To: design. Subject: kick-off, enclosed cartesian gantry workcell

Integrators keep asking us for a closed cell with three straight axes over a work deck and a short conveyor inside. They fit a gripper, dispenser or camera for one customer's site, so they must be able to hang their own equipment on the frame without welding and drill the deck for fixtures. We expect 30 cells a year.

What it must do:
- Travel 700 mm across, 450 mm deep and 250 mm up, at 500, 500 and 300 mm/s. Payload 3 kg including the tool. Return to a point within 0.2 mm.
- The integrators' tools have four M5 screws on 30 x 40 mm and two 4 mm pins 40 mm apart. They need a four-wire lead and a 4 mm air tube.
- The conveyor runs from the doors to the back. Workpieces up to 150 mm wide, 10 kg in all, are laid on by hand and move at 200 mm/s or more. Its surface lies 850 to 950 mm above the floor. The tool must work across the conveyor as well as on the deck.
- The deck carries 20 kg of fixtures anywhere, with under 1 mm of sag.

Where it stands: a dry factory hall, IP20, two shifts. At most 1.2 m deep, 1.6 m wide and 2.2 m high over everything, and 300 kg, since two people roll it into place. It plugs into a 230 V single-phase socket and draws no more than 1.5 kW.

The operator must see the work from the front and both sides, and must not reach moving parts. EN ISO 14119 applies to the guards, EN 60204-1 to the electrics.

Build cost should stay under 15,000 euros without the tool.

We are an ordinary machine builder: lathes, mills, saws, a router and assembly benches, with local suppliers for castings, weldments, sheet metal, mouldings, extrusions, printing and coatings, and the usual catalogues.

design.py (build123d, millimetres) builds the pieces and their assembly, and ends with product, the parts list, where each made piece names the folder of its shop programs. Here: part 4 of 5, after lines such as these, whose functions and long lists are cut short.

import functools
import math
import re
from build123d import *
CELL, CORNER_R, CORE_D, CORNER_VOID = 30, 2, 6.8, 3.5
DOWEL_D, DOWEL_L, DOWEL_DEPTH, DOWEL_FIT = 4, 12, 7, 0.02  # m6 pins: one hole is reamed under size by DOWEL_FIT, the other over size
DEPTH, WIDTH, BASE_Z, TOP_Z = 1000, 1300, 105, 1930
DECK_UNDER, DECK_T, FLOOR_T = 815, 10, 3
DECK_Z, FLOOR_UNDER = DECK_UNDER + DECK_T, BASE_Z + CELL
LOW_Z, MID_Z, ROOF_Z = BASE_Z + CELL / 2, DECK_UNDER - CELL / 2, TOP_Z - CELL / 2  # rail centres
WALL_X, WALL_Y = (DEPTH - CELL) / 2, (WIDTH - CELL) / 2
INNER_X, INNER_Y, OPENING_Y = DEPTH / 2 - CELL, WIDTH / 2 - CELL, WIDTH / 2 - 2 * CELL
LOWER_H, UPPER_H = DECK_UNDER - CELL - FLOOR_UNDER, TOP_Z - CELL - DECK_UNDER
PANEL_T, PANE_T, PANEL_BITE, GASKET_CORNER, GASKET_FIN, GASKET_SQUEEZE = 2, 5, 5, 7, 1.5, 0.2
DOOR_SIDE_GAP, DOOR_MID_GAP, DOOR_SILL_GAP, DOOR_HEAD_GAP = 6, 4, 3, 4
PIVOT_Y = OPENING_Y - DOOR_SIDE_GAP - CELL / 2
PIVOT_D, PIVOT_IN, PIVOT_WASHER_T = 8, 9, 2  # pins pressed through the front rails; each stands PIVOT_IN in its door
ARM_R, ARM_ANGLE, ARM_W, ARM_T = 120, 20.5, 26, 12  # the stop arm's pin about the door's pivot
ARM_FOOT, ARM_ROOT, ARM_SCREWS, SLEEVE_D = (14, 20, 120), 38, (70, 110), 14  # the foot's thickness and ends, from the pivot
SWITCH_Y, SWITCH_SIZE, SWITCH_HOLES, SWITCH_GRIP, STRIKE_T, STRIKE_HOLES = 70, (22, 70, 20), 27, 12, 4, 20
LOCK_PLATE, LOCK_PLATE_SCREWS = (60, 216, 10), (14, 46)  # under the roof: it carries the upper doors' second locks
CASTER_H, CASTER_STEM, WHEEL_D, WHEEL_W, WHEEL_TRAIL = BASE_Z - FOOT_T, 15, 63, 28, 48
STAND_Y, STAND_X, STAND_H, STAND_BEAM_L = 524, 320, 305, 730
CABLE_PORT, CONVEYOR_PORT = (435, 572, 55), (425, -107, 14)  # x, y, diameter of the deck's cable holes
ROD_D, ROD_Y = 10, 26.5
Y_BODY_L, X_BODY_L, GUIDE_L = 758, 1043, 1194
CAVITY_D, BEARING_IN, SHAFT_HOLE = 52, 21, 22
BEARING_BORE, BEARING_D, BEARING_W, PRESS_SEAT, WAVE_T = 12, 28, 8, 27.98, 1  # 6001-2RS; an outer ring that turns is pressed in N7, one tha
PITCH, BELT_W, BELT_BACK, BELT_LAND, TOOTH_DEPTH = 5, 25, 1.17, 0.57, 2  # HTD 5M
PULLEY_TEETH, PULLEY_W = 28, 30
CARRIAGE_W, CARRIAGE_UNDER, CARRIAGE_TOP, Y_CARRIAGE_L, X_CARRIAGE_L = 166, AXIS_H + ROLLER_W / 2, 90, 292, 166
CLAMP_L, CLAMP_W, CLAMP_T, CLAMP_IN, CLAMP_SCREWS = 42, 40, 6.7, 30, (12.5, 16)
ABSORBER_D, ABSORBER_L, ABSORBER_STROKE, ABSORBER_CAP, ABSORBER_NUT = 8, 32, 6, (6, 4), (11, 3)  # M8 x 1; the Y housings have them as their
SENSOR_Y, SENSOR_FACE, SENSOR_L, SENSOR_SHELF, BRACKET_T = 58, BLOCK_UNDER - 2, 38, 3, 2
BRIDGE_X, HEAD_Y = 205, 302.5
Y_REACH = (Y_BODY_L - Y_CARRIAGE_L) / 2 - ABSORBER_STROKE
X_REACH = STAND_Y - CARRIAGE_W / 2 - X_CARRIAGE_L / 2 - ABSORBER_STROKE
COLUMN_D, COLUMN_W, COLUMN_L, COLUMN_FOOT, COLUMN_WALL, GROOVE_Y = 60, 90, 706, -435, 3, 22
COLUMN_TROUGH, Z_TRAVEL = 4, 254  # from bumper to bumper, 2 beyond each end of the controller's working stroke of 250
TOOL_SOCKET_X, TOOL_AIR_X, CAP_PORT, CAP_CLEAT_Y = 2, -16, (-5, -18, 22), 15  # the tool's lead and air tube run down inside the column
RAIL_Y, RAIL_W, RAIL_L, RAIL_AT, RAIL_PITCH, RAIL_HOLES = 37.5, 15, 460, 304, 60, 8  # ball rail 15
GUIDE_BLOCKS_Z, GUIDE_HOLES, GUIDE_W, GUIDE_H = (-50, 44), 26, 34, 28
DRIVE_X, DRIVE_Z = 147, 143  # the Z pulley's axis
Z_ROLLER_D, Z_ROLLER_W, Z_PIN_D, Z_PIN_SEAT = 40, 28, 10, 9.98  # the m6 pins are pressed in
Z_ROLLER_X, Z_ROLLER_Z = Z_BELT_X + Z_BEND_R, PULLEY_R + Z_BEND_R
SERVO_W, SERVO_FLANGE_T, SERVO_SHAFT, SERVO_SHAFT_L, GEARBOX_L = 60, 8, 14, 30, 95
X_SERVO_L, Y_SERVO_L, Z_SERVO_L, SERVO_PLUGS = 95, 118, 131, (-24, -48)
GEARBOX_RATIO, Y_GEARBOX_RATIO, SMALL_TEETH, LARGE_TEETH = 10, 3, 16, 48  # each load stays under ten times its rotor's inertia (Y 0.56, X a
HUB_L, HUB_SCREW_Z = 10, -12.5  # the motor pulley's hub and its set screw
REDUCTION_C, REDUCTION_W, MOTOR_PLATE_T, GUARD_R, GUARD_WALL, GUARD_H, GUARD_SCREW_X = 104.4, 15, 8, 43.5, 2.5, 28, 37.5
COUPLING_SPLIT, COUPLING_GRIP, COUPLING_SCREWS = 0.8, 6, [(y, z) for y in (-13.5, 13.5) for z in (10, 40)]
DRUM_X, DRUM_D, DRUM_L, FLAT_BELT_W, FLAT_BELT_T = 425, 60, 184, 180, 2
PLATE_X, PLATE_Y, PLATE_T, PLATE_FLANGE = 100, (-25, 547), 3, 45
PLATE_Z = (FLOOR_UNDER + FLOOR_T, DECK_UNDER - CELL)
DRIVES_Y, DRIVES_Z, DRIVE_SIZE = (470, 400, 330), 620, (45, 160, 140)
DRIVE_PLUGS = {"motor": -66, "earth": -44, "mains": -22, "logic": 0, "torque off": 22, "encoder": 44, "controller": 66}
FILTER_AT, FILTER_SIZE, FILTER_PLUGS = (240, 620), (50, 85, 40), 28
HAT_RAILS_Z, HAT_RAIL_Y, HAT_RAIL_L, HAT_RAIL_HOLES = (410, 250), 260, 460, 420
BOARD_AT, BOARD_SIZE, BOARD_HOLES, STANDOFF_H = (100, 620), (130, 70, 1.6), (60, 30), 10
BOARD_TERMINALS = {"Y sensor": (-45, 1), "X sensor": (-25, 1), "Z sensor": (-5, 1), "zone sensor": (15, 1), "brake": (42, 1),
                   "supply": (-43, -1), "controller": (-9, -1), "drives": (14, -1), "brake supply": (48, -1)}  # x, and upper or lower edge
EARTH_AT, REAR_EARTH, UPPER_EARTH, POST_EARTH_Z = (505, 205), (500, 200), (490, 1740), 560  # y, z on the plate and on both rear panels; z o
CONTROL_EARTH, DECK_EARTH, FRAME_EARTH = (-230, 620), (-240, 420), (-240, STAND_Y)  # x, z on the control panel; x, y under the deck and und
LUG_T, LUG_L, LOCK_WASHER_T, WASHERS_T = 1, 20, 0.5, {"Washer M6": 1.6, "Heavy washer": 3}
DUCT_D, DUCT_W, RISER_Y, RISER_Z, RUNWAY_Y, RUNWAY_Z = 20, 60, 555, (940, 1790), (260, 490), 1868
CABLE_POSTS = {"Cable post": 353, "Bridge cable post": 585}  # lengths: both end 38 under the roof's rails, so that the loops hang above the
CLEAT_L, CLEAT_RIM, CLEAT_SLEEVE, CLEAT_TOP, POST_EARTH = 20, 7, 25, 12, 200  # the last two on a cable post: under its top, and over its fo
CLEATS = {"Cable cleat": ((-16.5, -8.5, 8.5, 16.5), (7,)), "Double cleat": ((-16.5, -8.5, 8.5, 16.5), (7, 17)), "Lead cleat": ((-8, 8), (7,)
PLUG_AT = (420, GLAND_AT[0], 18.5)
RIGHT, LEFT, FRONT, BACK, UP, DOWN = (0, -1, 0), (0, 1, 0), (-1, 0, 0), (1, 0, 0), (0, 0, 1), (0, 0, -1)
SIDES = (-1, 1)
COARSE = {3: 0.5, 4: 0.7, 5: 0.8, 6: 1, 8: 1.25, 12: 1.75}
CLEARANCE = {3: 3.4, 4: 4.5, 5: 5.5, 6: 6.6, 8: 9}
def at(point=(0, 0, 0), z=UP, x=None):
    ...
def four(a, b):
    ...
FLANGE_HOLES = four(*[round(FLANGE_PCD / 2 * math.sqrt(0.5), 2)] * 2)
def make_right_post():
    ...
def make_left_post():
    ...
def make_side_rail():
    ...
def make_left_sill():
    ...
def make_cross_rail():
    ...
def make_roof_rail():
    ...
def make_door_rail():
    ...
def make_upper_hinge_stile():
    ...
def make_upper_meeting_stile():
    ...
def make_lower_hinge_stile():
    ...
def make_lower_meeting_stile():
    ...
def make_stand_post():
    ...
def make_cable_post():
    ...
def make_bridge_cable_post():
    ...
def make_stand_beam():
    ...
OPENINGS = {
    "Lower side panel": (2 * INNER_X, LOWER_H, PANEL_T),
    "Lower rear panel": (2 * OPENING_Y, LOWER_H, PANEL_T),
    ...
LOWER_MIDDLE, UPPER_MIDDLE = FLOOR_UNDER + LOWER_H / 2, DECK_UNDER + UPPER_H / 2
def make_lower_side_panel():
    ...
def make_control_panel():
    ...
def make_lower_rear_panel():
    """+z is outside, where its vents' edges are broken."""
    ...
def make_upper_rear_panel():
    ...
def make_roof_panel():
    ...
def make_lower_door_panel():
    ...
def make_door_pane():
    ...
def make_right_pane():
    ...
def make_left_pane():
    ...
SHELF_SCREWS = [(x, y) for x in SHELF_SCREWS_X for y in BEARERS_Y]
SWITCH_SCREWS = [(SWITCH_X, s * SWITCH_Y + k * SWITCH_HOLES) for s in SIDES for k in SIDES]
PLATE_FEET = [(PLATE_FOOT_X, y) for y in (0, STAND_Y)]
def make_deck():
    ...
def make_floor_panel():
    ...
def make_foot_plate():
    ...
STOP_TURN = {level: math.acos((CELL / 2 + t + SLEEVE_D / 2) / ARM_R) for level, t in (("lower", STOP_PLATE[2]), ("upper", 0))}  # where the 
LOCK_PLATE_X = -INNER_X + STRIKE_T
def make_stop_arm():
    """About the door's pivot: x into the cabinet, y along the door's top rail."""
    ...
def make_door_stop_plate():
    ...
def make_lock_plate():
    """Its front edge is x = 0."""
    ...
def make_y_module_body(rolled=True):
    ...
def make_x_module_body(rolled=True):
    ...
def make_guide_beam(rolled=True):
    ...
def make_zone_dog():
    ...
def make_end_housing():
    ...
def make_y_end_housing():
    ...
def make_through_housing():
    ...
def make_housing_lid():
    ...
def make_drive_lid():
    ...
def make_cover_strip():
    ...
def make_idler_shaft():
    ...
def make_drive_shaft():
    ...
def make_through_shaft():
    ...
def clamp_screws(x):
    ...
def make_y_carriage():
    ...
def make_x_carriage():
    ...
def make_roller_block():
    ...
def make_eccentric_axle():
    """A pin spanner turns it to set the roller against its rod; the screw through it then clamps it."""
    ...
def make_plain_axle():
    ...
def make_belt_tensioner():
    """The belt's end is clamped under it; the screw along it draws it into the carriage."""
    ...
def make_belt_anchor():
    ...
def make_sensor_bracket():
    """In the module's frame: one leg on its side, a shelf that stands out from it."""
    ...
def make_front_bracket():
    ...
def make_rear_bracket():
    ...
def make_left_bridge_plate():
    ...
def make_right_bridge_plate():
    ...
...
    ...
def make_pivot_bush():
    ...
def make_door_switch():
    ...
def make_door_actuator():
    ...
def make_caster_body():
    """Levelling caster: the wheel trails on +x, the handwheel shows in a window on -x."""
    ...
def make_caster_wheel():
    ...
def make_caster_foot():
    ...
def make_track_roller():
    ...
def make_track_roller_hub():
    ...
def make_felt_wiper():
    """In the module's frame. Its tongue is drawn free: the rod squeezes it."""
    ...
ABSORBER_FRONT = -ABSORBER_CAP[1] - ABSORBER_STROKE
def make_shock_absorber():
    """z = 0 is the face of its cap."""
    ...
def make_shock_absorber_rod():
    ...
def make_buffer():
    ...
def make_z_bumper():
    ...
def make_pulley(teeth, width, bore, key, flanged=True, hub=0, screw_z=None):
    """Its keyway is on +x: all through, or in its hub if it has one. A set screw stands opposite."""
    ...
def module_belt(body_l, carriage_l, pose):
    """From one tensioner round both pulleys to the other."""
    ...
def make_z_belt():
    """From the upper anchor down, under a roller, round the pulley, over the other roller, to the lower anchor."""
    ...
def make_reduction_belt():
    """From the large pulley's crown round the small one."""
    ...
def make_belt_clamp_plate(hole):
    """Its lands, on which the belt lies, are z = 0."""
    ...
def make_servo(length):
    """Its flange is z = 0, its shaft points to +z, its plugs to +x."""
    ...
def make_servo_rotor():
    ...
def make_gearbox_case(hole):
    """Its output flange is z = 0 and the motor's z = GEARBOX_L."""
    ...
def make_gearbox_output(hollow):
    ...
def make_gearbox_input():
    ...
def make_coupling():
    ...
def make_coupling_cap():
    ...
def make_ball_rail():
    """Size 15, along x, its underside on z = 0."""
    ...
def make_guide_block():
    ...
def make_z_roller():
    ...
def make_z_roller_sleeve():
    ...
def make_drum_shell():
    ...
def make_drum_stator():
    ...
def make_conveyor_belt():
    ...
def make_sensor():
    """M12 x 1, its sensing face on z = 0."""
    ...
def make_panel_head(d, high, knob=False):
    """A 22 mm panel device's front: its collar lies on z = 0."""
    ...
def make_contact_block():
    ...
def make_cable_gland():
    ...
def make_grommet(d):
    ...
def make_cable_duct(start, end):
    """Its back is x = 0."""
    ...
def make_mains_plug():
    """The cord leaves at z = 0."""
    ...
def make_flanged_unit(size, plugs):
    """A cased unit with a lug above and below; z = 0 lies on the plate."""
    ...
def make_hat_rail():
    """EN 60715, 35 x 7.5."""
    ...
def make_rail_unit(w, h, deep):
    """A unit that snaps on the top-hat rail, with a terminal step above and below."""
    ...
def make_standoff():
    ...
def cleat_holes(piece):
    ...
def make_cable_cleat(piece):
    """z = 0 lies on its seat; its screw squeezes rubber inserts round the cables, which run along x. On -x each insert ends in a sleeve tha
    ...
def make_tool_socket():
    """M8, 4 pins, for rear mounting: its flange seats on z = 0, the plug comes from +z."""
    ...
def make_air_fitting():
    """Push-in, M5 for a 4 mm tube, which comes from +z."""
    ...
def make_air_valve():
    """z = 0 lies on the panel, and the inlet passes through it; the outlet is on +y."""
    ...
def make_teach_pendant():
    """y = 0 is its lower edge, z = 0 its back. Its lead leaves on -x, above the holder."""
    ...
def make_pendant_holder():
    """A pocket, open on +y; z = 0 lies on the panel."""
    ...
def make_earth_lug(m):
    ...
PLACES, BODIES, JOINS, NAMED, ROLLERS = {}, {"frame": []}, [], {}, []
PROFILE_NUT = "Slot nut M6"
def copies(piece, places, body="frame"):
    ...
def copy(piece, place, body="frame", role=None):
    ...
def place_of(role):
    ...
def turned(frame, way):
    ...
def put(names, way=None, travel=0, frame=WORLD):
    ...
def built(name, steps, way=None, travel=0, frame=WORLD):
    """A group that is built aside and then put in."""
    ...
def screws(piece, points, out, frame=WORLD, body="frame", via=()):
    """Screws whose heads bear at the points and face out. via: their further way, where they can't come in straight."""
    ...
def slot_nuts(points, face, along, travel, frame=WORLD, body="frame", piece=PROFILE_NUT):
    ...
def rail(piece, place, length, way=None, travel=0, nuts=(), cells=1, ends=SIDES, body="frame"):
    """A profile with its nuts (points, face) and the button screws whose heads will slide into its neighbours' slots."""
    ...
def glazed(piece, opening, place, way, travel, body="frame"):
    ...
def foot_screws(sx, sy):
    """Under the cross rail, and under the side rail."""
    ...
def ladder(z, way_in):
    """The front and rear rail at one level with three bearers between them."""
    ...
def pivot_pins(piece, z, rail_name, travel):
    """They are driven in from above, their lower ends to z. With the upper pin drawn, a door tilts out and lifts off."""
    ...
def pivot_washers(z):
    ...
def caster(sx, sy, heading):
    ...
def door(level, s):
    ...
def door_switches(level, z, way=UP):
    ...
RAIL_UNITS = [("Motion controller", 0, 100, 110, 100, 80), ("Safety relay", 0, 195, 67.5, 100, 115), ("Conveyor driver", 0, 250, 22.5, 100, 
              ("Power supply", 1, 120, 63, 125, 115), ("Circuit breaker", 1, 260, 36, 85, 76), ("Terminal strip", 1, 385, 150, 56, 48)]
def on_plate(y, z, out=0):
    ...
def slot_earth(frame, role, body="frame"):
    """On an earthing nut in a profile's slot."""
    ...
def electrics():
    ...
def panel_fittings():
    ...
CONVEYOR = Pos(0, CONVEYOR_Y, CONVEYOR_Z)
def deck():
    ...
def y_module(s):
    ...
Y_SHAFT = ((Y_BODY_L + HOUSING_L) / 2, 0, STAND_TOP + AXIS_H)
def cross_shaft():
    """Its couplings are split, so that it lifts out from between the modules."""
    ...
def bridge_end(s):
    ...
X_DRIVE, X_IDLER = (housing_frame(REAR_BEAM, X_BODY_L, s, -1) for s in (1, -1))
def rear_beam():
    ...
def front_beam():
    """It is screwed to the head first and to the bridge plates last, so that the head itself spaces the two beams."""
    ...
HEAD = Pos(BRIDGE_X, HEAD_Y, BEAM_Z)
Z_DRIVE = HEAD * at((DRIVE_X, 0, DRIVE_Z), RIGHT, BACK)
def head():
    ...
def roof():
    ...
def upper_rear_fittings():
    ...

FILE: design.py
def assemble():
    drop = TOP_Z - BASE_Z
    order = ladder(LOW_Z, 1)
    order += put([copy("Left post" if sy > 0 else "Right post", at((sx * WALL_X, sy * (WIDTH / 2 - CELL), (BASE_Z + TOP_Z) / 2), UP, (0, sy, 0))) for sx, sy in four(1, 1)], UP, 50)
    for s in SIDES:
        order += rail("Side rail", at((0, s * WALL_Y, LOW_Z), BACK, UP), 2 * INNER_X, UP, drop, [([(*foot_screws(sx, s)[1], BASE_Z) for sx in SIDES], DOWN)])
    for (sx, sy), heading in zip(four(1, 1), (60, -80, 75, 90)):
        order += caster(sx, sy, heading)
    order += put(copy("Floor panel", Pos(0, 0, FLOOR_UNDER)), UP, drop) + screws("Button screw M6x10", [(*p, PLATE_Z[0]) for p in SHELF_SCREWS], UP)
    order += door_switches("lower", PLATE_Z[0]) + put(copies("Nut M4", [at((*p, FLOOR_UNDER), DOWN, BACK) for p in SWITCH_SCREWS]), DOWN, 15)
    order += pivot_pins("Dowel pin 8x32", FLOOR_UNDER + DOOR_SILL_GAP + PIVOT_IN - 32, "Cross rail-1", 40) + pivot_washers(FLOOR_UNDER)
    on_post = (INNER_X, OPENING_Y + CELL / 2, POST_EARTH_Z)
    order += slot_nuts([on_post], FRONT, UP, TOP_Z - POST_EARTH_Z + 20, piece="Earthing slot nut") + slot_earth(at(on_post, FRONT, RIGHT), "post")
    order += electrics() + screws("Cap screw M6x12", [(*p, PLATE_Z[0] + PLATE_T) for p in PLATE_FEET], UP)
    for piece, y in (("Lower side panel", -WALL_Y), ("Control panel", WALL_Y)):
        order += glazed(piece, "Lower side panel", at((0, y, LOWER_MIDDLE), RIGHT, BACK), UP, drop)
    order += glazed("Lower rear panel", "Lower rear panel", at((WALL_X, 0, LOWER_MIDDLE), BACK, LEFT), UP, drop) + panel_fittings()
    order += door("Lower", -1) + door("Lower", 1) + pivot_washers(DECK_UNDER - CELL - DOOR_HEAD_GAP + 1)
    order += built("deck frame", ladder(MID_Z, -1), UP, TOP_Z - MID_Z + 50)
    order += pivot_pins("Deck pivot pin", DECK_UNDER - CELL - DOOR_HEAD_GAP - PIVOT_IN, "Cross rail-3", 60) + pivot_washers(DECK_UNDER)
    order += screws("Button screw M6x10", [(*p, PLATE_Z[1] - PLATE_T) for p in PLATE_FEET], DOWN) + slot_earth(at((*FRAME_EARTH, MID_Z - CELL / 2), DOWN, RIGHT), "bearer")
    order += rail("Side rail", at((0, -WALL_Y, MID_Z), BACK, UP), 2 * INNER_X, UP, TOP_Z - MID_Z + 50)
    order += rail("Left sill", at((0, WALL_Y, DECK_UNDER), BACK, UP), 2 * INNER_X, UP, TOP_Z - MID_Z + 50, cells=2)
    order += deck() + screws("Countersunk screw M6x18", [(*p, DECK_Z) for p in SHELF_SCREWS], UP)
    order += y_module(1) + y_module(-1) + cross_shaft() + bridge_end(-1) + bridge_end(1) + rear_beam() + head() + front_beam()
    order += glazed("Right pane", "Right pane", at((0, -WALL_Y, UPPER_MIDDLE), RIGHT, BACK), UP, UPPER_H + 50)
    order += glazed("Left pane", "Left pane", at((0, WALL_Y, UPPER_MIDDLE + CELL / 2), RIGHT, BACK), UP, UPPER_H + 50)
    order += glazed("Upper rear panel", "Upper rear panel", at((WALL_X, 0, UPPER_MIDDLE), BACK, LEFT), UP, UPPER_H + 50)
    order += upper_rear_fittings() + door("Upper", -1) + door("Upper", 1) + pivot_washers(TOP_Z - CELL - DOOR_HEAD_GAP + 1) + roof()
    return order + put(copy("Mains plug", at(PLUG_AT, FRONT, LEFT)), BACK, 200)


def placed(piece, shape):
    return [place * shape for place in PLACES[piece]]


# ================================================================ Cable ways

BEND = 3.5  # least radius, in diameters
LANES_Z, RISER_LANE_Y = (162, 336, 495, 745), 522  # the wires on the plate run in these lanes
PORT_PITCH, DUCT_PITCH = 8, 7
# Free length from sleeve to sleeve. At the front end of Y the sleeves stand up to 540 and 750 apart, and the loops still bend on six diameters or more;
# at its rear end they hang just above the X and Z drives. Each loop's cables are tied into one bundle; the head's runs in a replaceable woven sleeve.
LOOP_LENGTHS, LOOP_R = {"bridge": 650, "head": 800}, 55
TURN_OVER, TURN_RISE = Vector(-32, -44, 0), 36  # above a post's cleat the cables turn down beside the post
FRONT_LANE = PLATE_X - 300  # wires that cross the cabinet pass in front of the units


def cable(d, finish, *legs):
    """Each leg is a body and the corners of the way on it; from one leg to the next the cable hangs free. A corner's fourth number is its radius."""
    through = []
    for body, corners in legs:
        corners = [p for p, before in zip(corners, [None, *corners]) if p != before]
        points, radii = [Vector(*p[:3]) for p in corners], [p[3] if len(p) > 3 else BEND * d for p in corners]
        ways = [(b - a).normalized() for a, b in zip(points, points[1:])]
        marks = [(points[0], ways[0])]
        for corner, radius, way_in, way_out in zip(points[1:], radii[1:], ways, ways[1:]):
            reach = radius * math.tan(math.radians(way_in.get_angle(way_out)) / 2)
            marks += [(corner - way_in * reach, way_in), (corner + way_out * reach, way_out)] * (reach > 0.1)
        through += [[body, [round(v, 1) for v in p], [round(v, 3) for v in way]] for p, way in marks + [(points[-1], ways[-1])]]
    return {"d": d, "finish": finish, "through": through}


def terminal(unit, side, along=0, out=20):
    """From a terminal on top of a rail unit (side 1) or under it, into the next lane."""
    _, row, y, _, h, _ = RAIL_UNITS[unit]
    return [on_plate(y + along, HAT_RAILS_Z[row] + side * h / 2, out), on_plate(y + along, LANES_Z[1 - row + (side > 0)], out)]


def front_plug(y, z, deep, lane, clear=25, out=20):
    return [on_plate(y, z, deep + 10), on_plate(y, z, deep + 10 + clear), on_plate(y, LANES_Z[lane], deep + 10 + clear), on_plate(y, LANES_Z[lane], out)]


def drive_plug(drive, plug, *more):
    return front_plug(DRIVES_Y[drive], DRIVES_Z + DRIVE_PLUGS[plug], DRIVE_SIZE[2], *more)


def filter_plug(side):
    """Line (-1), earth (0) or load (1)."""
    return front_plug(FILTER_AT[0], FILTER_AT[1] + side * FILTER_PLUGS, FILTER_SIZE[2], 2, 32 + 6 * side)


def board_terminal(name):
    x, side = BOARD_TERMINALS[name]
    return [on_plate(BOARD_AT[0] - x, z, STANDOFF_H + 6) for z in (BOARD_AT[1] + side * (BOARD_SIZE[1] / 2 - 4), LANES_Z[2 + (side > 0)])]


def wired(d, finish, start, end):
    """Between two terminals on the plate; from lane to lane it runs along the plate's left edge."""
    change = [(p[0], RISER_LANE_Y, p[2]) for p in (start[-1], end[-1])] if start[-1][2] != end[-1][2] else []
    return cable(d, finish, ("frame", start + change + end[::-1]))


def from_front(way, end):
    """The corners of a way that comes from the front of the cabinet to a terminal."""
    x, y, z = way[-1]
    return way + [(x, end[-1][1], z), (x, end[-1][1], end[-1][2])] + end[::-1]


def round_plate(start):
    """From a terminal of the lower rail to the plate's left edge, where it can rise."""
    return start + [(start[-1][0], RISER_LANE_Y, start[-1][2])] * 2


def to_deck(start, row, column):
    """From a terminal round the plate's left edge, and up through its place in the deck's grommet."""
    x, y, z = CABLE_PORT[0] + (row - 2) * PORT_PITCH, CABLE_PORT[1] + (column - 1.5) * PORT_PITCH, LANES_Z[3] + 25 - row * PORT_PITCH
    return start[:-1] + [(*start[-1][:2], z), (start[-1][0], y, z), (x, y, z), (x, y, DECK_Z + 30)]


def up_riser(start, place, top):
    """The riser holds two layers of eight; each place has its own in the grommet, behind the Y axis's row."""
    lane, layer = divmod(place, 2)
    x, y = WALL_X - (PANEL_T + DUCT_D) / 2 + (0.5 - layer) * PORT_PITCH, RISER_Y + (lane - 3.5) * DUCT_PITCH
    return to_deck(start, 4 - place % 4, place // 4) + [(x, y, RISER_Z[0] - 20), (x, y, top)]


def along_runway(start, place):
    way = up_riser(start, place, RUNWAY_Z + (place // 2 - 3.5) * DUCT_PITCH)
    return way + [(way[-1][0], RUNWAY_Y[0] - 10, way[-1][2])]


def in_cleat(role, hole, *along):
    """Points on the line through a cleat's hole."""
    spot = cleat_holes(NAMED[role + " cleat"].rpartition("-")[0])[hole]
    return [tuple((place_of(role + " cleat") * Pos(x, *spot)).position) for x in along]


def loop(way, body, hole, over=TURN_OVER):
    """Through a cleat of the rear panel, in a hanging loop to the body's cable post, up through its cleat, and over. Gives the corners on the frame and on the body."""
    mouth = -CLEAT_L / 2 - CLEAT_SLEEVE
    start, turn = in_cleat(body + " anchor", hole, mouth, mouth - LOOP_R)
    end, top = in_cleat(body + " post", hole, mouth, TURN_RISE)
    span = Vector(*end[:2]) - Vector(*turn[:2])
    corners = 3 if math.isclose(start[2], turn[2]) else 2
    low = (LOOP_R + turn[2] + span.length + end[2] - corners * (2 - math.pi / 2) * LOOP_R - LOOP_LENGTHS[body]) / 2
    bottom = span.normalized() * (LOOP_R + 5)
    down = [(*turn, LOOP_R), (*turn[:2], low, LOOP_R), tuple(Vector(*turn[:2], low) + bottom)]
    return way + down, [tuple(Vector(*end[:2], low) - bottom), (*end[:2], low, LOOP_R), top, tuple(Vector(*top) + over)]


def down_to(way, end):
    """Straight down from the last corner to the level at which the end begins."""
    return way + [(*way[-1][:2], end[0][2])] + end


def to_bridge(start, hole, end):
    way = up_riser(start, 2 + hole, RISER_Z[1] + 25 + hole // 2 * DUCT_PITCH)
    fixed, moving = loop(way + [(*in_cleat("bridge anchor", hole, 0)[0][:2], way[-1][2])], "bridge", hole)
    return ("frame", fixed), ("bridge", down_to(moving, end))


def head_loop(start, hole, over=TURN_OVER):
    """The cables lie in the runway in the order of the cleat's holes."""
    layer, lane = divmod(hole, 4)
    return loop(along_runway(start, 2 * (6 - lane) + layer) + in_cleat("head anchor", hole, CLEAT_L), "head", hole, over)


def to_head(start, hole, end):
    fixed, moving = head_loop(start, hole)
    return ("frame", fixed), ("head", down_to(moving, end))


def to_tool(start, hole, side, end):
    """Over to the post's second cleat, in a loop to the column's cap, and down inside the column."""
    top, below = in_cleat("tool", side, TURN_RISE, -70)
    fixed, way = head_loop(start, hole, Vector(*top) - in_cleat("head post", hole, TURN_RISE)[0])
    mouth, inner = in_cleat("column", 1 - side, -55, CLEAT_L / 2 + 6)
    port = (BRIDGE_X + CAP_PORT[0] + math.copysign(4, inner[0] - BRIDGE_X - CAP_PORT[0]), HEAD_Y + CAP_PORT[1] - 4)
    inside = [(*port, inner[2]), (*port, inner[2] - 60), (*end[:2], end[2] + 60), end]
    return ("frame", fixed), ("head", way + [below, (below[0], below[1] + 60, below[2] - 110)]), ("column", [mouth, inner] + inside)


def to_top_lock(start, s):
    """Along the runway, and in the slot under the roof's middle rail to the front."""
    way, y, slot, lock = along_runway(start, 14 + (s > 0)), 2 * s, TOP_Z - CELL + 6, TOP_Z - CELL - LOCK_PLATE[2] - 6
    x, _, z = way[-1]
    return way + [(x, y, z), (x - 40, y, z), (x - 80, y, slot), (-330, y, slot), (-370, y, lock), (-410, s * SWITCH_Y, lock), (LOCK_PLATE_X + SWITCH_SIZE[0], s * SWITCH_Y, lock)]


def earth_tail(role, clear):
    return [tuple((place_of(role + " earth") * Pos(0, -LUG_L - out, 2.5)).position) for out in (0, clear)]


def servo_plug(axis, plug, along=0, clear=30):
    """Into a servo's power plug (0) or encoder plug (1)."""
    place = PLACES[f"{axis} servo"][0]
    return [tuple((place * Pos(SERVO_W / 2 + 10 + out, along, SERVO_PLUGS[plug])).position) for out in (clear, 0)]


def sensor_tail(role, clear):
    return [tuple((place_of(role + " sensor") * Pos(0, 0, -SENSOR_L - out)).position) for out in (clear, 0)]


if __name__ == "__main__":
    order = assemble()
    assembly = Compound(children=[
        *placed("Cross rail", make_cross_rail()),  # Cross rail
        *placed("Side rail", make_side_rail()),  # Side rail
        *placed("Right post", make_right_post()),  # Right post
        *placed("Left post", make_left_post()),  # Left post
        *placed("Foot plate", make_foot_plate()),  # Foot plate
        *placed("Caster body", make_caster_body()),  # Caster body
        *placed("Caster wheel", make_caster_wheel()),  # Caster wheel
        *placed("Caster foot", make_caster_foot()),  # Caster foot
        *placed("Floor panel", make_floor_panel()),  # Floor panel
        *placed("Door switch", make_door_switch()),  # Door switch
        *placed("Thrust washer", make_ring(PIVOT_D + 0.2, 16, PIVOT_WASHER_T)),  # Thrust washer
        *placed("Deck pivot pin", make_pull_dowel(55)),  # Deck pivot pin
        *placed("Roof pivot pin", make_pull_dowel(40)),  # Roof pivot pin
        *placed("Door stop plate", make_door_stop_plate()),  # Door stop plate
        *placed("Lock plate", make_lock_plate()),  # Lock plate
        *placed("Electrical plate", make_electrical_plate()),  # Electrical plate
        *placed("Servo drive", make_flanged_unit(DRIVE_SIZE, DRIVE_PLUGS.values())),  # Servo drive
        *placed("Mains filter", make_flanged_unit(FILTER_SIZE, (-FILTER_PLUGS, 0, FILTER_PLUGS))),  # Mains filter
        *placed("Top-hat rail", make_hat_rail()),  # Top-hat rail
        *placed("Motion controller", make_rail_unit(*RAIL_UNITS[0][3:])),  # Motion controller
        *placed("Safety relay", make_rail_unit(*RAIL_UNITS[1][3:])),  # Safety relay
        *placed("Conveyor driver", make_rail_unit(*RAIL_UNITS[2][3:])),  # Conveyor driver
        *placed("Contactor", make_rail_unit(*RAIL_UNITS[3][3:])),  # Contactor
        *placed("Power supply", make_rail_unit(*RAIL_UNITS[5][3:])),  # Power supply
        *placed("Circuit breaker", make_rail_unit(*RAIL_UNITS[6][3:])),  # Circuit breaker
        *placed("Terminal strip", make_rail_unit(*RAIL_UNITS[7][3:])),  # Terminal strip
        *placed("Standoff", make_standoff()),  # Standoff
        *placed("Interface board", make_interface_board()),  # Interface board
        *placed("Toothed lock washer", make_ring(4.3, 8, LOCK_WASHER_T)),  # Toothed lock washer
        *placed("Earth lug", make_earth_lug(4)),  # Earth lug
        *placed("Lower side panel", make_lower_side_panel()),  # Lower side panel
        *placed("Lower side panel gasket", make_gasket("Lower side panel")),  # Lower side panel gasket
        *placed("Control panel", make_control_panel()),  # Control panel
        *placed("Lower rear panel", make_lower_rear_panel()),  # Lower rear panel
        *placed("Lower rear panel gasket", make_gasket("Lower rear panel")),  # Lower rear panel gasket
        *placed("Emergency stop button", make_panel_head(40, 36)),  # Emergency stop button
        *placed("Emergency stop button contacts", make_contact_block()),  # Emergency stop button contacts
        *placed("Reset button", make_panel_head(24, 20)),  # Reset button
        *placed("Reset button contacts", make_contact_block()),  # Reset button contacts
        *placed("Main isolator", make_panel_head(36, 20, True)),  # Main isolator
        *placed("Main isolator contacts", make_contact_block()),  # Main isolator contacts
        *placed("Data socket", make_panel_head(24, 20)),  # Data socket
        *placed("Data socket contacts", make_contact_block()),  # Data socket contacts
        *placed("Pendant holder", make_pendant_holder()),  # Pendant holder
        *placed("Teach pendant", make_teach_pendant()),  # Teach pendant
        *placed("Air valve", make_air_valve()),  # Air valve
        *placed("Cable gland", make_cable_gland()),  # Cable gland
        *placed("Lower hinge stile", make_lower_hinge_stile()),  # Lower hinge stile
        *placed("Door rail", make_door_rail()),  # Door rail
        *placed("Lower meeting stile", make_lower_meeting_stile()),  # Lower meeting stile
        *placed("Lower door panel", make_lower_door_panel()),  # Lower door panel
        *placed("Lower door panel gasket", make_gasket("Lower door panel")),  # Lower door panel gasket
        *placed("Pivot bush", make_pivot_bush()),  # Pivot bush
        *placed("Door switch actuator", make_door_actuator()),  # Door switch actuator
        *placed("Stop arm", make_stop_arm()),  # Stop arm
        *placed("Short stop sleeve", make_ring(PIVOT_D - 0.2, SLEEVE_D, 10)),  # Short stop sleeve
        *placed("Long stop sleeve", make_ring(PIVOT_D - 0.2, SLEEVE_D, 20)),  # Long stop sleeve
        *placed("Frame earth lug", make_earth_lug(6)),  # Frame earth lug
        *placed("Washer M6", make_ring(6.4, 12, WASHERS_T["Washer M6"])),  # Washer M6
        *placed("Heavy washer", make_ring(6.4, 17, WASHERS_T["Heavy washer"])),  # Heavy washer
        *placed("Left sill", make_left_sill()),  # Left sill
        *placed("Deck", make_deck()),  # Deck
        *placed("Stand beam", make_stand_beam()),  # Stand beam
        *placed("Stand post", make_stand_post()),  # Stand post
        *placed("Conveyor foot", make_conveyor_foot()),  # Conveyor foot
        *placed("Slider bed", make_slider_bed()),  # Slider bed
        *placed("Conveyor rail", make_conveyor_rail()),  # Conveyor rail
        *placed("Drum motor stator", make_drum_stator()),  # Drum motor stator
        *placed("Drum motor shell", make_drum_shell()),  # Drum motor shell
        *placed("Head block", make_head_block()),  # Head block
        *placed("Tail axle", make_tail_axle()),  # Tail axle
        *placed("Tail roller", make_tail_roller()),  # Tail roller
        *placed("Bearing inner ring", make_bearing_inner_ring()),  # Bearing inner ring
        *placed("Bearing outer ring", make_bearing_outer_ring()),  # Bearing outer ring
        *placed("Tail block", make_tail_block()),  # Tail block
        *placed("Conveyor belt", make_conveyor_belt()),  # Conveyor belt
        *placed("Deck grommet", make_grommet(CABLE_PORT[2])),  # Deck grommet
        *placed("Conveyor grommet", make_grommet(CONVEYOR_PORT[2])),  # Conveyor grommet
        *placed("Y module body", make_y_module_body()),  # Y module body
        *placed("Y guide rod", make_rod(ROD_D, Y_BODY_L)),  # Y guide rod
        *placed("Sensor bracket", make_sensor_bracket()),  # Sensor bracket
        *placed("Proximity sensor", make_sensor()),  # Proximity sensor
        *placed("Y carriage", make_y_carriage()),  # Y carriage
        *placed("Track roller", make_track_roller()),  # Track roller
        *placed("Track roller hub", make_track_roller_hub()),  # Track roller hub
        *placed("Plain axle", make_plain_axle()),  # Plain axle
        *placed("Eccentric axle", make_eccentric_axle()),  # Eccentric axle
        *placed("Roller block", make_roller_block()),  # Roller block
        *placed("Felt wiper", make_felt_wiper()),  # Felt wiper
        *placed("Shock absorber", make_shock_absorber()),  # Shock absorber
        *placed("Shock absorber rod", make_shock_absorber_rod()),  # Shock absorber rod
        *placed("Buffer", make_buffer()),  # Buffer
        *placed("Belt tensioner", make_belt_tensioner()),  # Belt tensioner
        *placed("Belt clamp plate", make_belt_clamp_plate(4)),  # Belt clamp plate
        *placed("End housing", make_end_housing()),  # End housing
        *placed("Y end housing", make_y_end_housing()),  # Y end housing
        *placed("Wave washer", make_ring(SHAFT_HOLE + 0.5, BEARING_D - 0.5, WAVE_T)),  # Wave washer
        *placed("Cover strip", make_cover_strip()),  # Cover strip
        *placed("Idler shaft", make_idler_shaft()),  # Idler shaft
        *placed("Axis pulley", make_pulley(PULLEY_TEETH, PULLEY_W, 14, 5)),  # Axis pulley
        *placed("Housing lid", make_housing_lid()),  # Housing lid
        *placed("Through housing", make_through_housing()),  # Through housing
        *placed("Through shaft", make_through_shaft()),  # Through shaft
        *placed("Drive lid", make_drive_lid()),  # Drive lid
        *placed("Y gearbox case", make_gearbox_case(5)),  # Y gearbox case
        *placed("Y gearbox output", make_gearbox_output(False)),  # Y gearbox output
        *placed("Y gearbox input", make_gearbox_input()),  # Y gearbox input
        *placed("Y servo", make_servo(Y_SERVO_L)),  # Y servo
        *placed("Y servo rotor", make_servo_rotor()),  # Y servo rotor
        *placed("Motor plate", make_motor_plate()),  # Motor plate
        *placed("Motor pulley", make_pulley(SMALL_TEETH, REDUCTION_W + 4, SERVO_SHAFT, 5, hub=HUB_L, screw_z=HUB_SCREW_Z)),  # Motor pulley
        *placed("Reduction pulley", make_pulley(LARGE_TEETH, REDUCTION_W + 3, BEARING_BORE, 4, False, screw_z=0)),  # Reduction pulley
        *placed("Reduction belt", make_reduction_belt()),  # Reduction belt
        *placed("Belt guard", make_belt_guard()),  # Belt guard
        *placed("Y belt", module_belt(Y_BODY_L, Y_CARRIAGE_L, BRIDGE_X)),  # Y belt
        *placed("Cross shaft", make_cross_shaft()),  # Cross shaft
        *placed("Coupling", make_coupling()),  # Coupling
        *placed("Coupling cap", make_coupling_cap()),  # Coupling cap
        *placed("Drive shaft", make_drive_shaft()),  # Drive shaft
        *placed("Right bridge plate", make_right_bridge_plate()),  # Right bridge plate
        *placed("Front bracket", make_front_bracket()),  # Front bracket
        *placed("Rear bracket", make_rear_bracket()),  # Rear bracket
        *placed("Left bridge plate", make_left_bridge_plate()),  # Left bridge plate
        *placed("X module body", make_x_module_body()),  # X module body
        *placed("X guide rod", make_rod(ROD_D, X_BODY_L)),  # X guide rod
        *placed("X carriage", make_x_carriage()),  # X carriage
        *placed("Gearbox case", make_gearbox_case(CLEARANCE[5])),  # Gearbox case
        *placed("Gearbox output", make_gearbox_output(True)),  # Gearbox output
        *placed("Gearbox input", make_gearbox_input()),  # Gearbox input
        *placed("X servo", make_servo(X_SERVO_L)),  # X servo
        *placed("X servo rotor", make_servo_rotor()),  # X servo rotor
        *placed("X belt", module_belt(X_BODY_L, X_CARRIAGE_L, HEAD_Y)),  # X belt
        *placed("Guide beam", make_guide_beam()),  # Guide beam
        *placed("Front guide rod", make_rod(ROD_D, GUIDE_L)),  # Front guide rod
        *placed("Beam end plate", make_beam_end_plate()),  # Beam end plate
        *placed("Zone dog", make_zone_dog()),  # Zone dog
        *placed("Cable post", make_cable_post()),  # Cable post
        *placed("Bridge cable post", make_bridge_cable_post()),  # Bridge cable post
        *placed("Cable cleat", make_cable_cleat("Cable cleat")),  # Cable cleat
        *placed("Double cleat", make_cable_cleat("Double cleat")),  # Double cleat
        *placed("Lead cleat", make_cable_cleat("Lead cleat")),  # Lead cleat
        *placed("Column", make_column()),  # Column
        *placed("Stop lug", make_stop_lug()),  # Stop lug
        *placed("Z ball rail", make_ball_rail()),  # Z ball rail
        *placed("Z guide block", make_guide_block()),  # Z guide block
        *placed("Plain clamp plate", make_belt_clamp_plate(CLEARANCE[4])),  # Plain clamp plate
        *placed("Belt anchor", make_belt_anchor()),  # Belt anchor
        *placed("Tool plate", make_tool_plate()),  # Tool plate
        *placed("Column cap", make_column_cap()),  # Column cap
        *placed("Tool socket", make_tool_socket()),  # Tool socket

        *placed("Air fitting", make_air_fitting()),  # Air fitting
        *placed("Column grommet", make_grommet(CAP_PORT[2])),  # Column grommet
        *placed("Head rear plate", make_head_rear_plate()),  # Head rear plate
        *placed("Head side plate", make_head_side_plate()),  # Head side plate
        *placed("Head stop plate", make_head_stop_plate()),  # Head stop plate
        *placed("Z bumper", make_z_bumper()),  # Z bumper
        *placed("Head front plate", make_head_front_plate()),  # Head front plate
        *placed("Roller fork", make_roller_fork()),  # Roller fork
        *placed("Z roller", make_z_roller()),  # Z roller
        *placed("Z roller sleeve", make_z_roller_sleeve()),  # Z roller sleeve
        *placed("Z servo", make_servo(Z_SERVO_L)),  # Z servo
        *placed("Z servo rotor", make_servo_rotor()),  # Z servo rotor
        *placed("Z belt", make_z_belt()),  # Z belt
        *placed("Right pane", make_right_pane()),  # Right pane
        *placed("Right pane gasket", make_gasket("Right pane")),  # Right pane gasket
        *placed("Left pane", make_left_pane()),  # Left pane
        *placed("Left pane gasket", make_gasket("Left pane")),  # Left pane gasket
        *placed("Upper rear panel", make_upper_rear_panel()),  # Upper rear panel
        *placed("Upper rear panel gasket", make_gasket("Upper rear panel")),  # Upper rear panel gasket
        *placed("Riser duct", make_cable_duct(*RISER_Z)),  # Riser duct
        *placed("Runway duct", make_cable_duct(*RUNWAY_Y)),  # Runway duct
        *placed("Upper hinge stile", make_upper_hinge_stile()),  # Upper hinge stile
        *placed("Upper meeting stile", make_upper_meeting_stile()),  # Upper meeting stile
        *placed("Door pane", make_door_pane()),  # Door pane
        *placed("Door pane gasket", make_gasket("Door pane")),  # Door pane gasket
        *placed("Roof rail", make_roof_rail()),  # Roof rail
        *placed("Roof panel", make_roof_panel()),  # Roof panel
        *placed("Roof panel gasket", make_gasket("Roof panel")),  # Roof panel gasket
        *placed("Mains plug", make_mains_plug()),  # Mains plug
        *placed("Slot nut M6", make_slot_nut()),  # Slot nut M6
        *placed("Nut M4", make_nut(4, 7, 3.2)),  # Nut M4
        *placed("Gland nut", make_nut(20, 26, 6)),  # Gland nut
        *placed("Earthing slot nut", make_slot_nut()),  # Earthing slot nut
        *placed("Nut M8", make_nut(8, 13, 6.8)),  # Nut M8
        *placed("Nut M6", make_nut(6, 10, 5.2)),  # Nut M6
        *placed("Clinch nut M6", make_clinch_nut()),  # Clinch nut M6
        *placed("Absorber nut", make_nut(ABSORBER_D, *ABSORBER_NUT)),  # Absorber nut
        *placed("Valve nut", make_nut(14, 21, 7)),  # Valve nut
        *placed("Sensor nut", make_nut(12, 18, 6)),  # Sensor nut
        *placed("Key 5x20", make_key(5, 20)),  # Key 5x20
        *placed("Key 4x20", make_key(4, 20)),  # Key 4x20
        *placed("Dowel pin 4x12", make_dowel(DOWEL_D, DOWEL_L)),  # Dowel pin 4x12
        *placed("Dowel pin 8x22", make_dowel(PIVOT_D, 22)),  # Dowel pin 8x22
        *placed("Dowel pin 8x32", make_dowel(PIVOT_D, 32)),  # Dowel pin 8x32
        *placed("Dowel pin 10x50", make_dowel(Z_PIN_D, 50)),  # Dowel pin 10x50
        *placed("Button screw M4x6", make_button_screw(4, 6)),  # Button screw M4x6
        *placed("Button screw M4x8", make_button_screw(4, 8)),  # Button screw M4x8
        *placed("Button screw M4x10", make_button_screw(4, 10)),  # Button screw M4x10
        *placed("Button screw M6x10", make_button_screw(6, 10)),  # Button screw M6x10
        *placed("Button screw M6x45, thread lock", make_button_screw(6, 45)),  # Button screw M6x45, thread lock
        *placed("Button screw M8x12", make_button_screw(8, 12)),  # Button screw M8x12
        *placed("Button screw M8x16", make_button_screw(8, 16)),  # Button screw M8x16
        *placed("Button screw M8x20", make_button_screw(8, 20)),  # Button screw M8x20
        *placed("Cap screw M3x6", make_cap_screw(3, 6)),  # Cap screw M3x6
        *placed("Cap screw M4x12", make_cap_screw(4, 12)),  # Cap screw M4x12
        *placed("Cap screw M4x16", make_cap_screw(4, 16)),  # Cap screw M4x16
        *placed("Cap screw M4x20", make_cap_screw(4, 20)),  # Cap screw M4x20
        *placed("Cap screw M4x30", make_cap_screw(4, 30)),  # Cap screw M4x30
        *placed("Cap screw M5x12", make_cap_screw(5, 12)),  # Cap screw M5x12
        *placed("Cap screw M5x16", make_cap_screw(5, 16)),  # Cap screw M5x16
        *placed("Cap screw M5x20", make_cap_screw(5, 20)),  # Cap screw M5x20
        *placed("Cap screw M5x25", make_cap_screw(5, 25)),  # Cap screw M5x25
        *placed("Cap screw M5x35, thread lock", make_cap_screw(5, 35)),  # Cap screw M5x35, thread lock
        *placed("Cap screw M6x12", make_cap_screw(6, 12)),  # Cap screw M6x12
        *placed("Cap screw M6x16", make_cap_screw(6, 16)),  # Cap screw M6x16
        *placed("Cap screw M6x20", make_cap_screw(6, 20)),  # Cap screw M6x20
        *placed("Cap screw M6x20, thread lock", make_cap_screw(6, 20)),  # Cap screw M6x20, thread lock
        *placed("Cap screw M6x25", make_cap_screw(6, 25)),  # Cap screw M6x25
        *placed("Cap screw M6x30", make_cap_screw(6, 30)),  # Cap screw M6x30
        *placed("Cap screw M6x35", make_cap_screw(6, 35)),  # Cap screw M6x35
        *placed("Cap screw M6x40", make_cap_screw(6, 40)),  # Cap screw M6x40
        *placed("Cap screw M6x55, thread lock", make_cap_screw(6, 55)),  # Cap screw M6x55, thread lock
        *placed("Countersunk screw M6x12", make_countersunk_screw(6, 12)),  # Countersunk screw M6x12
        *placed("Countersunk screw M6x18", make_countersunk_screw(6, 18)),  # Countersunk screw M6x18
        *placed("Countersunk screw M6x20", make_countersunk_screw(6, 20)),  # Countersunk screw M6x20
        *placed("Countersunk screw M8x25", make_countersunk_screw(8, 25)),  # Countersunk screw M8x25
        *placed("Set screw M4x6, thread lock", make_set_screw(4, 6)),  # Set screw M4x6, thread lock
    ])

    def thread(d, start, end, male=False, pitch=None):
        return {"male": male, "d": d, "pitch": pitch or COARSE[d], "from": list(start), "to": list(end)}

    def made(material, finish, *names):
        return {name: {"folder": name.lower().replace(" ", "_"), "material": material, "finish": finish} for name in names}

    def bought(what, material, finish, grams, *threads, **more):
        return {"bought": what, "material": material, "finish": finish, "grams": grams, **({"threads": list(threads)} if threads else {}), **more}

    BLACK, AQUA, GREY, WHITE = "#404145 anodised aluminium", "#a6dcd9 anodised aluminium", "#cdcdcd paint", "#eeeeee anodised aluminium"
    # Screws that hold a setting come with a locking patch; the gantry's other screws are fitted with medium thread lock
    STANDARDS = {"Cap screw": "ISO4762", "Button screw": "ISO7380", "Countersunk screw": "ISO10642", "Set screw": "ISO4026", "Nut": "ISO4032", "Washer": "ISO7089", "Dowel pin": "ISO2338"}
    pieces = {name: {"bought": f"{STANDARDS[kind]} {size}"} for name in PLACES for kind, size in [name.split(",")[0].rpartition(" ")[::2]] if kind in STANDARDS}
    pieces |= made("aluminium 6063-T6", BLACK, "Right post", "Left post", "Side rail", "Left sill", "Cross rail", "Roof rail", "Door rail", "Upper hinge stile", "Upper meeting stile",
                   "Lower hinge stile", "Lower meeting stile", "Stand post", "Stand beam", "Conveyor rail", *CABLE_POSTS)
    pieces |= made("aluminium 6061-T6", BLACK, "Stop arm", "Lock plate")
    pieces |= {name: {**entry, "set": True} for name, entry in made("aluminium 6063-T6", AQUA, "Y module body", "X module body", "Guide beam").items()}
    pieces |= made("aluminium 6063-T6", AQUA, "Column")
    pieces |= made("aluminium 6061-T6", AQUA, "End housing", "Through housing", "Housing lid", "Drive lid", "Y carriage", "X carriage", "Roller block", "Belt tensioner", "Belt anchor", "Front bracket", "Rear bracket",
                   "Left bridge plate", "Right bridge plate", "Beam end plate", "Head front plate", "Head rear plate", "Head side plate", "Head stop plate", "Roller fork", "Tool plate", "Column cap",
                   "Stop lug", "Motor plate", "Y end housing", "Zone dog")
    pieces |= made("aluminium 5052-H32", AQUA, "Cover strip", "Sensor bracket")
    pieces |= made("aluminium 5052-H32", GREY, "Lower side panel", "Control panel", "Lower rear panel", "Upper rear panel", "Roof panel", "Lower door panel")
    pieces |= made("aluminium 5052-H32", "aluminium", "Floor panel")
    pieces |= made("aluminium 6061-T6", WHITE, "Deck", "Head block", "Tail block", "Tail roller", "Conveyor foot", "Cross shaft")
    pieces |= made("PC", "clear", "Door pane", "Right pane", "Left pane")
    pieces |= made("mild steel S235", "zinc steel", "Foot plate", "Door stop plate")
    pieces |= made("steel C45", "blackened steel", "Idler shaft", "Drive shaft", "Through shaft")
    pieces |= made("stainless steel 303", "stainless steel", "Plain axle", "Eccentric axle", "Tail axle")
    pieces |= made("stainless steel 304", "stainless steel", "Slider bed")
    pieces |= made("galvanised steel DX51D", "zinc steel", "Electrical plate")
    pieces |= made("PA12", "#a6dcd9 plastic", "Belt guard")
    pieces |= made("FR4", "green", "Interface board")
    pieces |= {f"{name} gasket": bought(f"U-gasket for slot 8 and {t} mm panels, {2 * (w + h):.0f} long", "rubber EPDM", "black rubber", round(0.06 * (w + h))) for name, (w, h, t) in OPENINGS.items()}
    pieces |= {name: bought(f"hardened and ground guide rod 10 h6 x {length}", "hardened shaft steel", "chrome", round(0.617 * length))
               for name, length in (("Y guide rod", Y_BODY_L), ("X guide rod", X_BODY_L), ("Front guide rod", GUIDE_L))}
    pieces |= {name: bought(f"timing belt HTD 5M, 25 wide, polyurethane with high-flex steel cords, cut {length} long", "TPU", "#b9e3e0 plastic", round(0.115 * length), flexible=True)
               for name, length in (("Y belt", 1635), ("X belt", 2325), ("Z belt", 720))}
    for axis, watts, brake, grams in (("Y", 400, "", 1250), ("X", 200, "", 850), ("Z", 200, ", spring brake 1.3 N m 24 V", 1350)):
        servo = f"AC servo motor 60 mm, 230 V, {watts} W, {watts / 314:.2f} N m, 3000 rpm, 17-bit multi-turn absolute encoder with battery{brake}"
        pieces |= {f"{axis} servo": bought(servo, "aluminium and steel", "#a6dcd9 paint", grams - 250), f"{axis} servo rotor": bought(servo, "steel C45", "steel", 250)}
    for kind, ratio, output, flange in (("Gearbox", GEARBOX_RATIO, "keyed hollow output 12", ()), ("Y gearbox", Y_GEARBOX_RATIO, "keyed output shaft 14", FLANGE_HOLES)):
        gearbox = f"planetary gearbox 60 mm, {ratio}:1, {output}, 15 N m"
        taps = [thread(5, (*p, GEARBOX_L), (*p, GEARBOX_L - 14)) for p in FLANGE_HOLES] + [thread(5, (*p, 0), (*p, SERVO_FLANGE_T)) for p in flange]
        pieces |= {f"{kind} case": bought(gearbox, "aluminium and steel", "#a6dcd9 paint", 700, *taps),
                   f"{kind} output": bought(gearbox, "steel C45", "steel", 230), f"{kind} input": bought(gearbox, "steel C45", "steel", 130)}
    for name, what, finish in (("Emergency stop button", "latching emergency stop mushroom 40 for a 22 mm hole, 2 NC, 24 V", "red plastic"), ("Reset button", "push button 22 mm, 1 NO, 24 V", "blue plastic"),
                               ("Main isolator", "rotary isolator switch 22 mm, 2 pole, 230 V 16 A", "red plastic"), ("Data socket", "Ethernet feed-through socket RJ45 for a 22 mm hole, with cap", "black plastic")):
        pieces |= {name: bought(what, "PA6-GF30 V0", finish, 30, thread(22, (0, 0, 0), (0, 0, -14), True, 1)), name + " contacts": bought(what, "PA6-GF30 V0", "black plastic", 45, thread(22, (0, 0, 0), (0, 0, 13), pitch=1))}
    CASTER, DRUM, BALL_RAIL = "levelling caster 80F, 63 wheel, M12 stem, 500 kg", "drum motor 60 x 184, brushless 24 V 40 W, planetary gear, Hall encoder, 2 N m", "profile rail and carriage 15, standard, 460 long, 11.4 kN"
    DOOR_SWITCH = "electromagnetic guard lock with coded safety switch, 24 V 5 W, holds 400 N; unpowered it is a magnetic catch of 6 N"
    Z_ROLLER, TRACK_ROLLER = "smooth belt idler roller 40 x 28 with two sealed ball bearings, bore 10", "U-groove track roller LFR5302-10, 15 x 47 x 19, sealed double-row ball bearing, 16 kN"
    ABSORBER, COUPLING = "hydraulic shock absorber M8 x 1, stroke 6, 4 J", "split clamp coupling 36 x 50, bores 12 keyed and 20, 15 N m"
    pieces |= {
        PROFILE_NUT: bought("T-slot nut for profile 30, slot 8, M6, with spring ball", "mild steel", "zinc steel", 6, thread(6, (0, 0, -0.5), (0, 0, -6.3))),
        "Earthing slot nut": bought("T-slot nut for profile 30, slot 8, M6, with spring ball and ridges that cut the anodising", "mild steel", "zinc steel", 6, thread(6, (0, 0, -0.5), (0, 0, -6.3))),
        **{name: bought(f"strain relief block for {len(cleat_holes(name))} cables of 3 to 6, rubber inserts with bend sleeves, one M6 screw", "PA6-GF30", "black plastic", 5 * len(cleat_holes(name))) for name in CLEATS},
        "Bearing inner ring": {"bought": "BEARING 6001"}, "Bearing outer ring": {"bought": "BEARING 6001"},
        "Sensor nut": {"bought": "ISO4035 M12x1"}, "Valve nut": {"bought": "ISO4035 M14x1"},
        "Clinch nut M6": {"bought": "CLINCH M6", "material": "hardened stainless steel A286", "finish": "stainless steel"},  # the kind for stainless sheet, harder than the slider bed
        "Key 5x20": bought("parallel key DIN 6885 A 5 x 5 x 20", "steel C45", "steel", 3.7), "Key 4x20": bought("parallel key DIN 6885 A 4 x 4 x 20", "steel C45", "steel", 2.4),
        "Caster body": bought(CASTER, "aluminium A380", "#8c8c8c paint", 900, thread(12, (0, 0, CASTER_H), (0, 0, CASTER_H + CASTER_STEM), True)),
        "Caster wheel": bought(CASTER, "PA6", "#b4b4b4 plastic", 130), "Caster foot": bought(CASTER, "steel and rubber", "#6e6e6e plastic", 350),
        "Pivot bush": bought("flanged plain bush 8 x 10 x 10, flange 15, plastic", "acetal (POM)", "black plastic", 0.5),
        "Thrust washer": bought("thrust washer 8 x 16 x 2, plastic", "acetal (POM)", "black plastic", 0.4),
        "Deck pivot pin": bought("pull dowel ISO 8733 8 m6 x 55", "steel C45", "steel", 20), "Roof pivot pin": bought("pull dowel ISO 8733 8 m6 x 40", "steel C45", "steel", 15),
        "Short stop sleeve": bought("polyurethane sleeve 14 x 10 for an 8 mm pin", "TPU", "black rubber", 1.3), "Long stop sleeve": bought("polyurethane sleeve 14 x 20 for an 8 mm pin", "TPU", "black rubber", 2.5),
        "Door switch": bought(DOOR_SWITCH, "PA6-GF30", "#404145 plastic", 130), "Door switch actuator": bought(DOOR_SWITCH, "mild steel", "zinc steel", 30),
        "Track roller": bought(TRACK_ROLLER, "bearing steel 100Cr6", "steel", 130), "Track roller hub": bought(TRACK_ROLLER, "bearing steel 100Cr6", "steel", 40),
        "Felt wiper": bought("oiled felt wiper for a 10 mm guide rod, 14 high", "felt", "#d8d4c4 plastic", 0.3),
        "Wave washer": bought("wave spring washer for a 6001 bearing, 22.5 x 27.5, 2.2 high free, 60 N at 1", "spring steel", "blackened steel", 0.5),
        "Shock absorber": bought(ABSORBER, "steel C45", "steel", 10, thread(ABSORBER_D, (0, 0, ABSORBER_FRONT), (0, 0, ABSORBER_FRONT - ABSORBER_L), True, 1)),
        "Shock absorber rod": bought(ABSORBER, "steel and polyurethane", "#a6dcd9 plastic", 1),
        "Absorber nut": bought("lock nut M8 x 1, 11 across flats", "mild steel", "zinc steel", 1.3, thread(ABSORBER_D, (0, 0, 0), (0, 0, ABSORBER_NUT[1]), pitch=1)),
        "Buffer": bought("polyurethane buffer 12 x 15 with M5 stud", "TPU", "#a6dcd9 plastic", 3, thread(5, (0, 0, 0), (0, 0, -7), True)),
        "Z bumper": bought("polyurethane bumper 20 x 18 with M6 steel insert", "TPU", "black rubber", 12, thread(6, (0, 0, 0), (0, 0, 13))),
        "Axis pulley": bought("timing pulley HTD 5M, 28 teeth, 25 mm belt, bore 14, keyway", "aluminium 6061", "aluminium", 100),
        "Motor pulley": bought("timing pulley HTD 5M, 16 teeth, 15 mm belt, bore 14, keyed hub", "steel C45", "steel", 75, thread(4, (-SERVO_SHAFT / 2, 0, HUB_SCREW_Z), (-14.8, 0, HUB_SCREW_Z))),
        "Reduction pulley": bought("timing pulley HTD 5M, 48 teeth, 15 mm belt, bore 12, keyway and set screw hole", "aluminium 6061", "aluminium", 195, thread(4, (-BEARING_BORE / 2, 0, 0), (-20, 0, 0))),
        "Reduction belt": bought("timing belt HTD 5M, 15 wide, endless, 375 long, 75 teeth", "rubber CR", "black rubber", 19, flexible=True),
        "Belt clamp plate": bought("clamp plate for HTD 5M belt 25 wide, four M4", "aluminium 6061", "aluminium", 26, *[thread(4, (*p, 0), (*p, -CLAMP_T)) for p in clamp_screws(0)]),
        "Plain clamp plate": bought("clamp plate for HTD 5M belt 25 wide, four holes 4.5", "aluminium 6061", "aluminium", 26),
        "Coupling": bought(COUPLING + ", keyed half", "aluminium 6061", "aluminium", 52, *[thread(4, (COUPLING_SPLIT / 2, *p), (11, *p)) for p in COUPLING_SCREWS]),
        "Coupling cap": bought(COUPLING + ", plain half", "aluminium 6061", "aluminium", 50),
        "Tool socket": bought("circular connector M8 A, 4 pins, panel, rear mount, 30 V, 3 A", "brass", "nickel", 6, thread(10, (0, 0, 0), (0, 0, 8), True, 0.75)),
        "Air fitting": bought("push-in pneumatic fitting M5, 4 mm tube, straight, 10 bar", "brass", "nickel", 7.7, thread(5, (0, 0, 0), (0, 0, -4), True)),
        "Air valve": bought("3/2 solenoid air valve 24 V 2 W, 7 bar, bulkhead inlet for a 6 mm tube, outlet for 4 mm", "aluminium 6061", "aluminium", 90, thread(14, (0, 0, 0), (0, 0, -16), True, 1)),
        "Teach pendant": bought("teach pendant 24 V 5 W with screen, emergency stop, enabling switch, mode key, start button and a 3 m lead", "PC-ABS V0", "#50555c plastic", 650),
        "Pendant holder": bought("wall holder for the teach pendant", "ABS", "#30343a plastic", 90),
        "Z ball rail": bought(BALL_RAIL, "bearing steel 100Cr6", "steel", 660),
        "Z guide block": bought(BALL_RAIL, "bearing steel 100Cr6", "steel", 180, *[thread(4, (*p, GUIDE_H), (*p, GUIDE_H - 6)) for p in four(GUIDE_HOLES / 2, GUIDE_HOLES / 2)]),
        "Z roller": bought(Z_ROLLER, "aluminium and steel", "aluminium", 95), "Z roller sleeve": bought(Z_ROLLER, "bearing steel 100Cr6", "steel", 25),
        "Drum motor shell": bought(DRUM, "stainless steel 304", "stainless steel", 900), "Drum motor stator": bought(DRUM, "steel and copper", "steel", 1400),
        "Conveyor belt": bought("flat conveyor belt, polyurethane on polyester, 180 x 2, endless, 1888 inside", "TPU", "#f6f6f6 plastic", 750, flexible=True),
        "Proximity sensor": bought("inductive proximity sensor M12, factor 1, 4 mm range on aluminium, PNP, normally closed, 24 V", "brass", "#a6dcd9 paint", 25, thread(12, (0, 0, -0.5), (0, 0, 4 - SENSOR_L), True, 1)),
        "Cable gland": bought("cable gland M20 x 1.5 for 6 to 12 mm cable", "PA6", "black plastic", 12, thread(20, (0, 0, 0), (0, 0, -10), True, 1.5)),
        "Gland nut": bought("lock nut M20 x 1.5", "PA6", "black plastic", 3, thread(20, (0, 0, 0), (0, 0, 6), pitch=1.5)),
        "Deck grommet": bought("cable grommet for a 55 hole in 10 mm plate", "rubber EPDM", "black rubber", 7), "Conveyor grommet": bought("cable grommet for a 14 hole in 10 mm plate", "rubber EPDM", "black rubber", 1),
        "Column grommet": bought("cable grommet for a 22 hole in 10 mm plate", "rubber EPDM", "black rubber", 2),
        "Riser duct": bought("cable duct 60 x 20 with 1 mm elastic foam tape, 850 long", "PVC", "#cdcdcd plastic", 270), "Runway duct": bought("cable duct 60 x 20 with 1 mm elastic foam tape, 230 long", "PVC", "#cdcdcd plastic", 72),
        "Mains plug": bought("moulded mains plug 230 V 16 A, two poles and earth", "PVC", "black plastic", 60),
        "Servo drive": bought("servo drive 230 V 400 W, 2.8 A, 8.4 A peak, with safe torque off, 24 V logic supply, brake output and earth terminal", "PC-ABS V0", "#30343a plastic", 900),
        "Mains filter": bought("mains filter 230 V 10 A", "galvanised steel DX51D", "zinc steel", 300),
        "Top-hat rail": bought(f"top-hat rail EN 60715 35 x 7.5, {HAT_RAIL_L} long", "galvanised steel DX51D", "zinc steel", 160),
        "Motion controller": bought("motion controller, 4 axes, 16 inputs, 16 outputs, 24 V 8 W", "PC-ABS V0", "#50555c plastic", 400),
        "Safety relay": bought("programmable safety relay 24 V, 20 inputs, 8 solid-state outputs, 4 force-guided contacts 6 A with off-delay", "PA6 V0", "yellow plastic", 450),
        "Conveyor driver": bought("brushless motor driver 24 V 5 A", "PA6 V0", "#30343a plastic", 130),
        "Contactor": bought("contactor 230 V 9 A, mirror contact, coil 24 V with suppressor", "PA6 V0", "#d8d8d2 plastic", 350),
        "Power supply": bought("rail power supply 230 V to 24 V 10 A, 240 W", "aluminium 5052-H32", "aluminium", 1000),
        "Circuit breaker": bought("circuit breaker 2 pole, 230 V C10, with residual current trip 30 mA type F", "PA6 V0", "white plastic", 220),
        "Terminal strip": bought("rail terminal block, finger-safe, 24 ways 4 mm2, 400 V 32 A, twenty of them earth terminals", "PA6 V0", "grey plastic", 300),
        "Standoff": bought("hexagon standoff M3 x 10, male and female", "brass", "brass", 2, thread(3, (0, 0, 0), (0, 0, -6), True), thread(3, (0, 0, STANDOFF_H), (0, 0, 3))),
        "Heavy washer": bought("heavy washer DIN 7349, 6.4 x 17 x 3", "mild steel", "zinc steel", 4.6),
        "Toothed lock washer": bought("serrated lock washer DIN 6798 A 4.3", "spring steel", "zinc steel", 0.2),
        "Earth lug": bought("ring terminal M4 for 2.5 mm2, protective earth", "copper", "tin", 1.5), "Frame earth lug": bought("ring terminal M6 for 2.5 mm2, protective earth", "copper", "tin", 2),
    }

    def spot(frame, point=(0, 0, 0)):
        return list((frame * Pos(*point)).position)

    def hinge(name, on, frame):
        return {"name": name, "type": "hinge", "on": on, "moves": name, "at": spot(frame), "axis": turned(frame, UP)}

    DOORS = [(f"{level} {side} door", s) for level in ("lower", "upper") for s, side in zip(SIDES, ("right", "left"))]
    DOOR_SWING = {level: round(ARM_ANGLE + math.degrees(turn), 2) for level, turn in STOP_TURN.items()}
    TURN = 360 / (PULLEY_TEETH * PITCH)  # degrees of a pulley for each millimetre
    joints = [
        {"name": "Y", "type": "slide", "on": "frame", "moves": "bridge", "at": [BRIDGE_X, 0, Y_SHAFT[2]], "axis": BACK, "range": [-Y_REACH - BRIDGE_X, Y_REACH - BRIDGE_X]},
        {"name": "X", "type": "slide", "on": "bridge", "moves": "head", "at": spot(HEAD), "axis": LEFT, "range": [-X_REACH - HEAD_Y, X_REACH - HEAD_Y], "after": {"Z": 100}},  # the zone and Z sensors bar the way over the conveyor until the column is lifted
        {"name": "Z", "type": "slide", "on": "head", "moves": "column", "at": spot(HEAD, (COLUMN_D / 2, RAIL_Y, 0)), "axis": UP, "range": [0, Z_TRAVEL]},
        hinge("y shaft", "frame", at(Y_SHAFT, LEFT)),
        *[hinge(name, "frame", Pos(0, STAND_Y, -REDUCTION_C) * at(Y_SHAFT, LEFT)) for name in ("y pinion", "y rotor")],
        *[hinge(f"{side} idler", "frame", at((-Y_SHAFT[0], s * STAND_Y, Y_SHAFT[2]), LEFT)) for s, side in zip(SIDES, ("right", "left"))],
        hinge("x shaft", "bridge", X_DRIVE), hinge("x rotor", "bridge", X_DRIVE), hinge("x idler", "bridge", X_IDLER),
        hinge("z shaft", "head", Z_DRIVE), hinge("z rotor", "head", Z_DRIVE),
        *[hinge(name, "head", HEAD * at((Z_ROLLER_X, 0, DRIVE_Z + s * Z_ROLLER_Z), LEFT)) for s, name in zip(SIDES, ("lower roller", "upper roller"))],
        hinge("drum", "frame", CONVEYOR * at((DRUM_X, 0, 0), LEFT)), hinge("tail roller", "frame", CONVEYOR * at((-DRUM_X, 0, 0), LEFT)),
        *[hinge(*roller) for roller in ROLLERS],
        *[{**hinge(name, "frame", at((-WALL_X, s * PIVOT_Y, MID_Z), (0, 0, -s))), "range": [0, DOOR_SWING[name[:5]]], "holds_by": [NAMED[name + " switch"], NAMED[name + " actuator"]]} for name, s in DOORS],
    ]
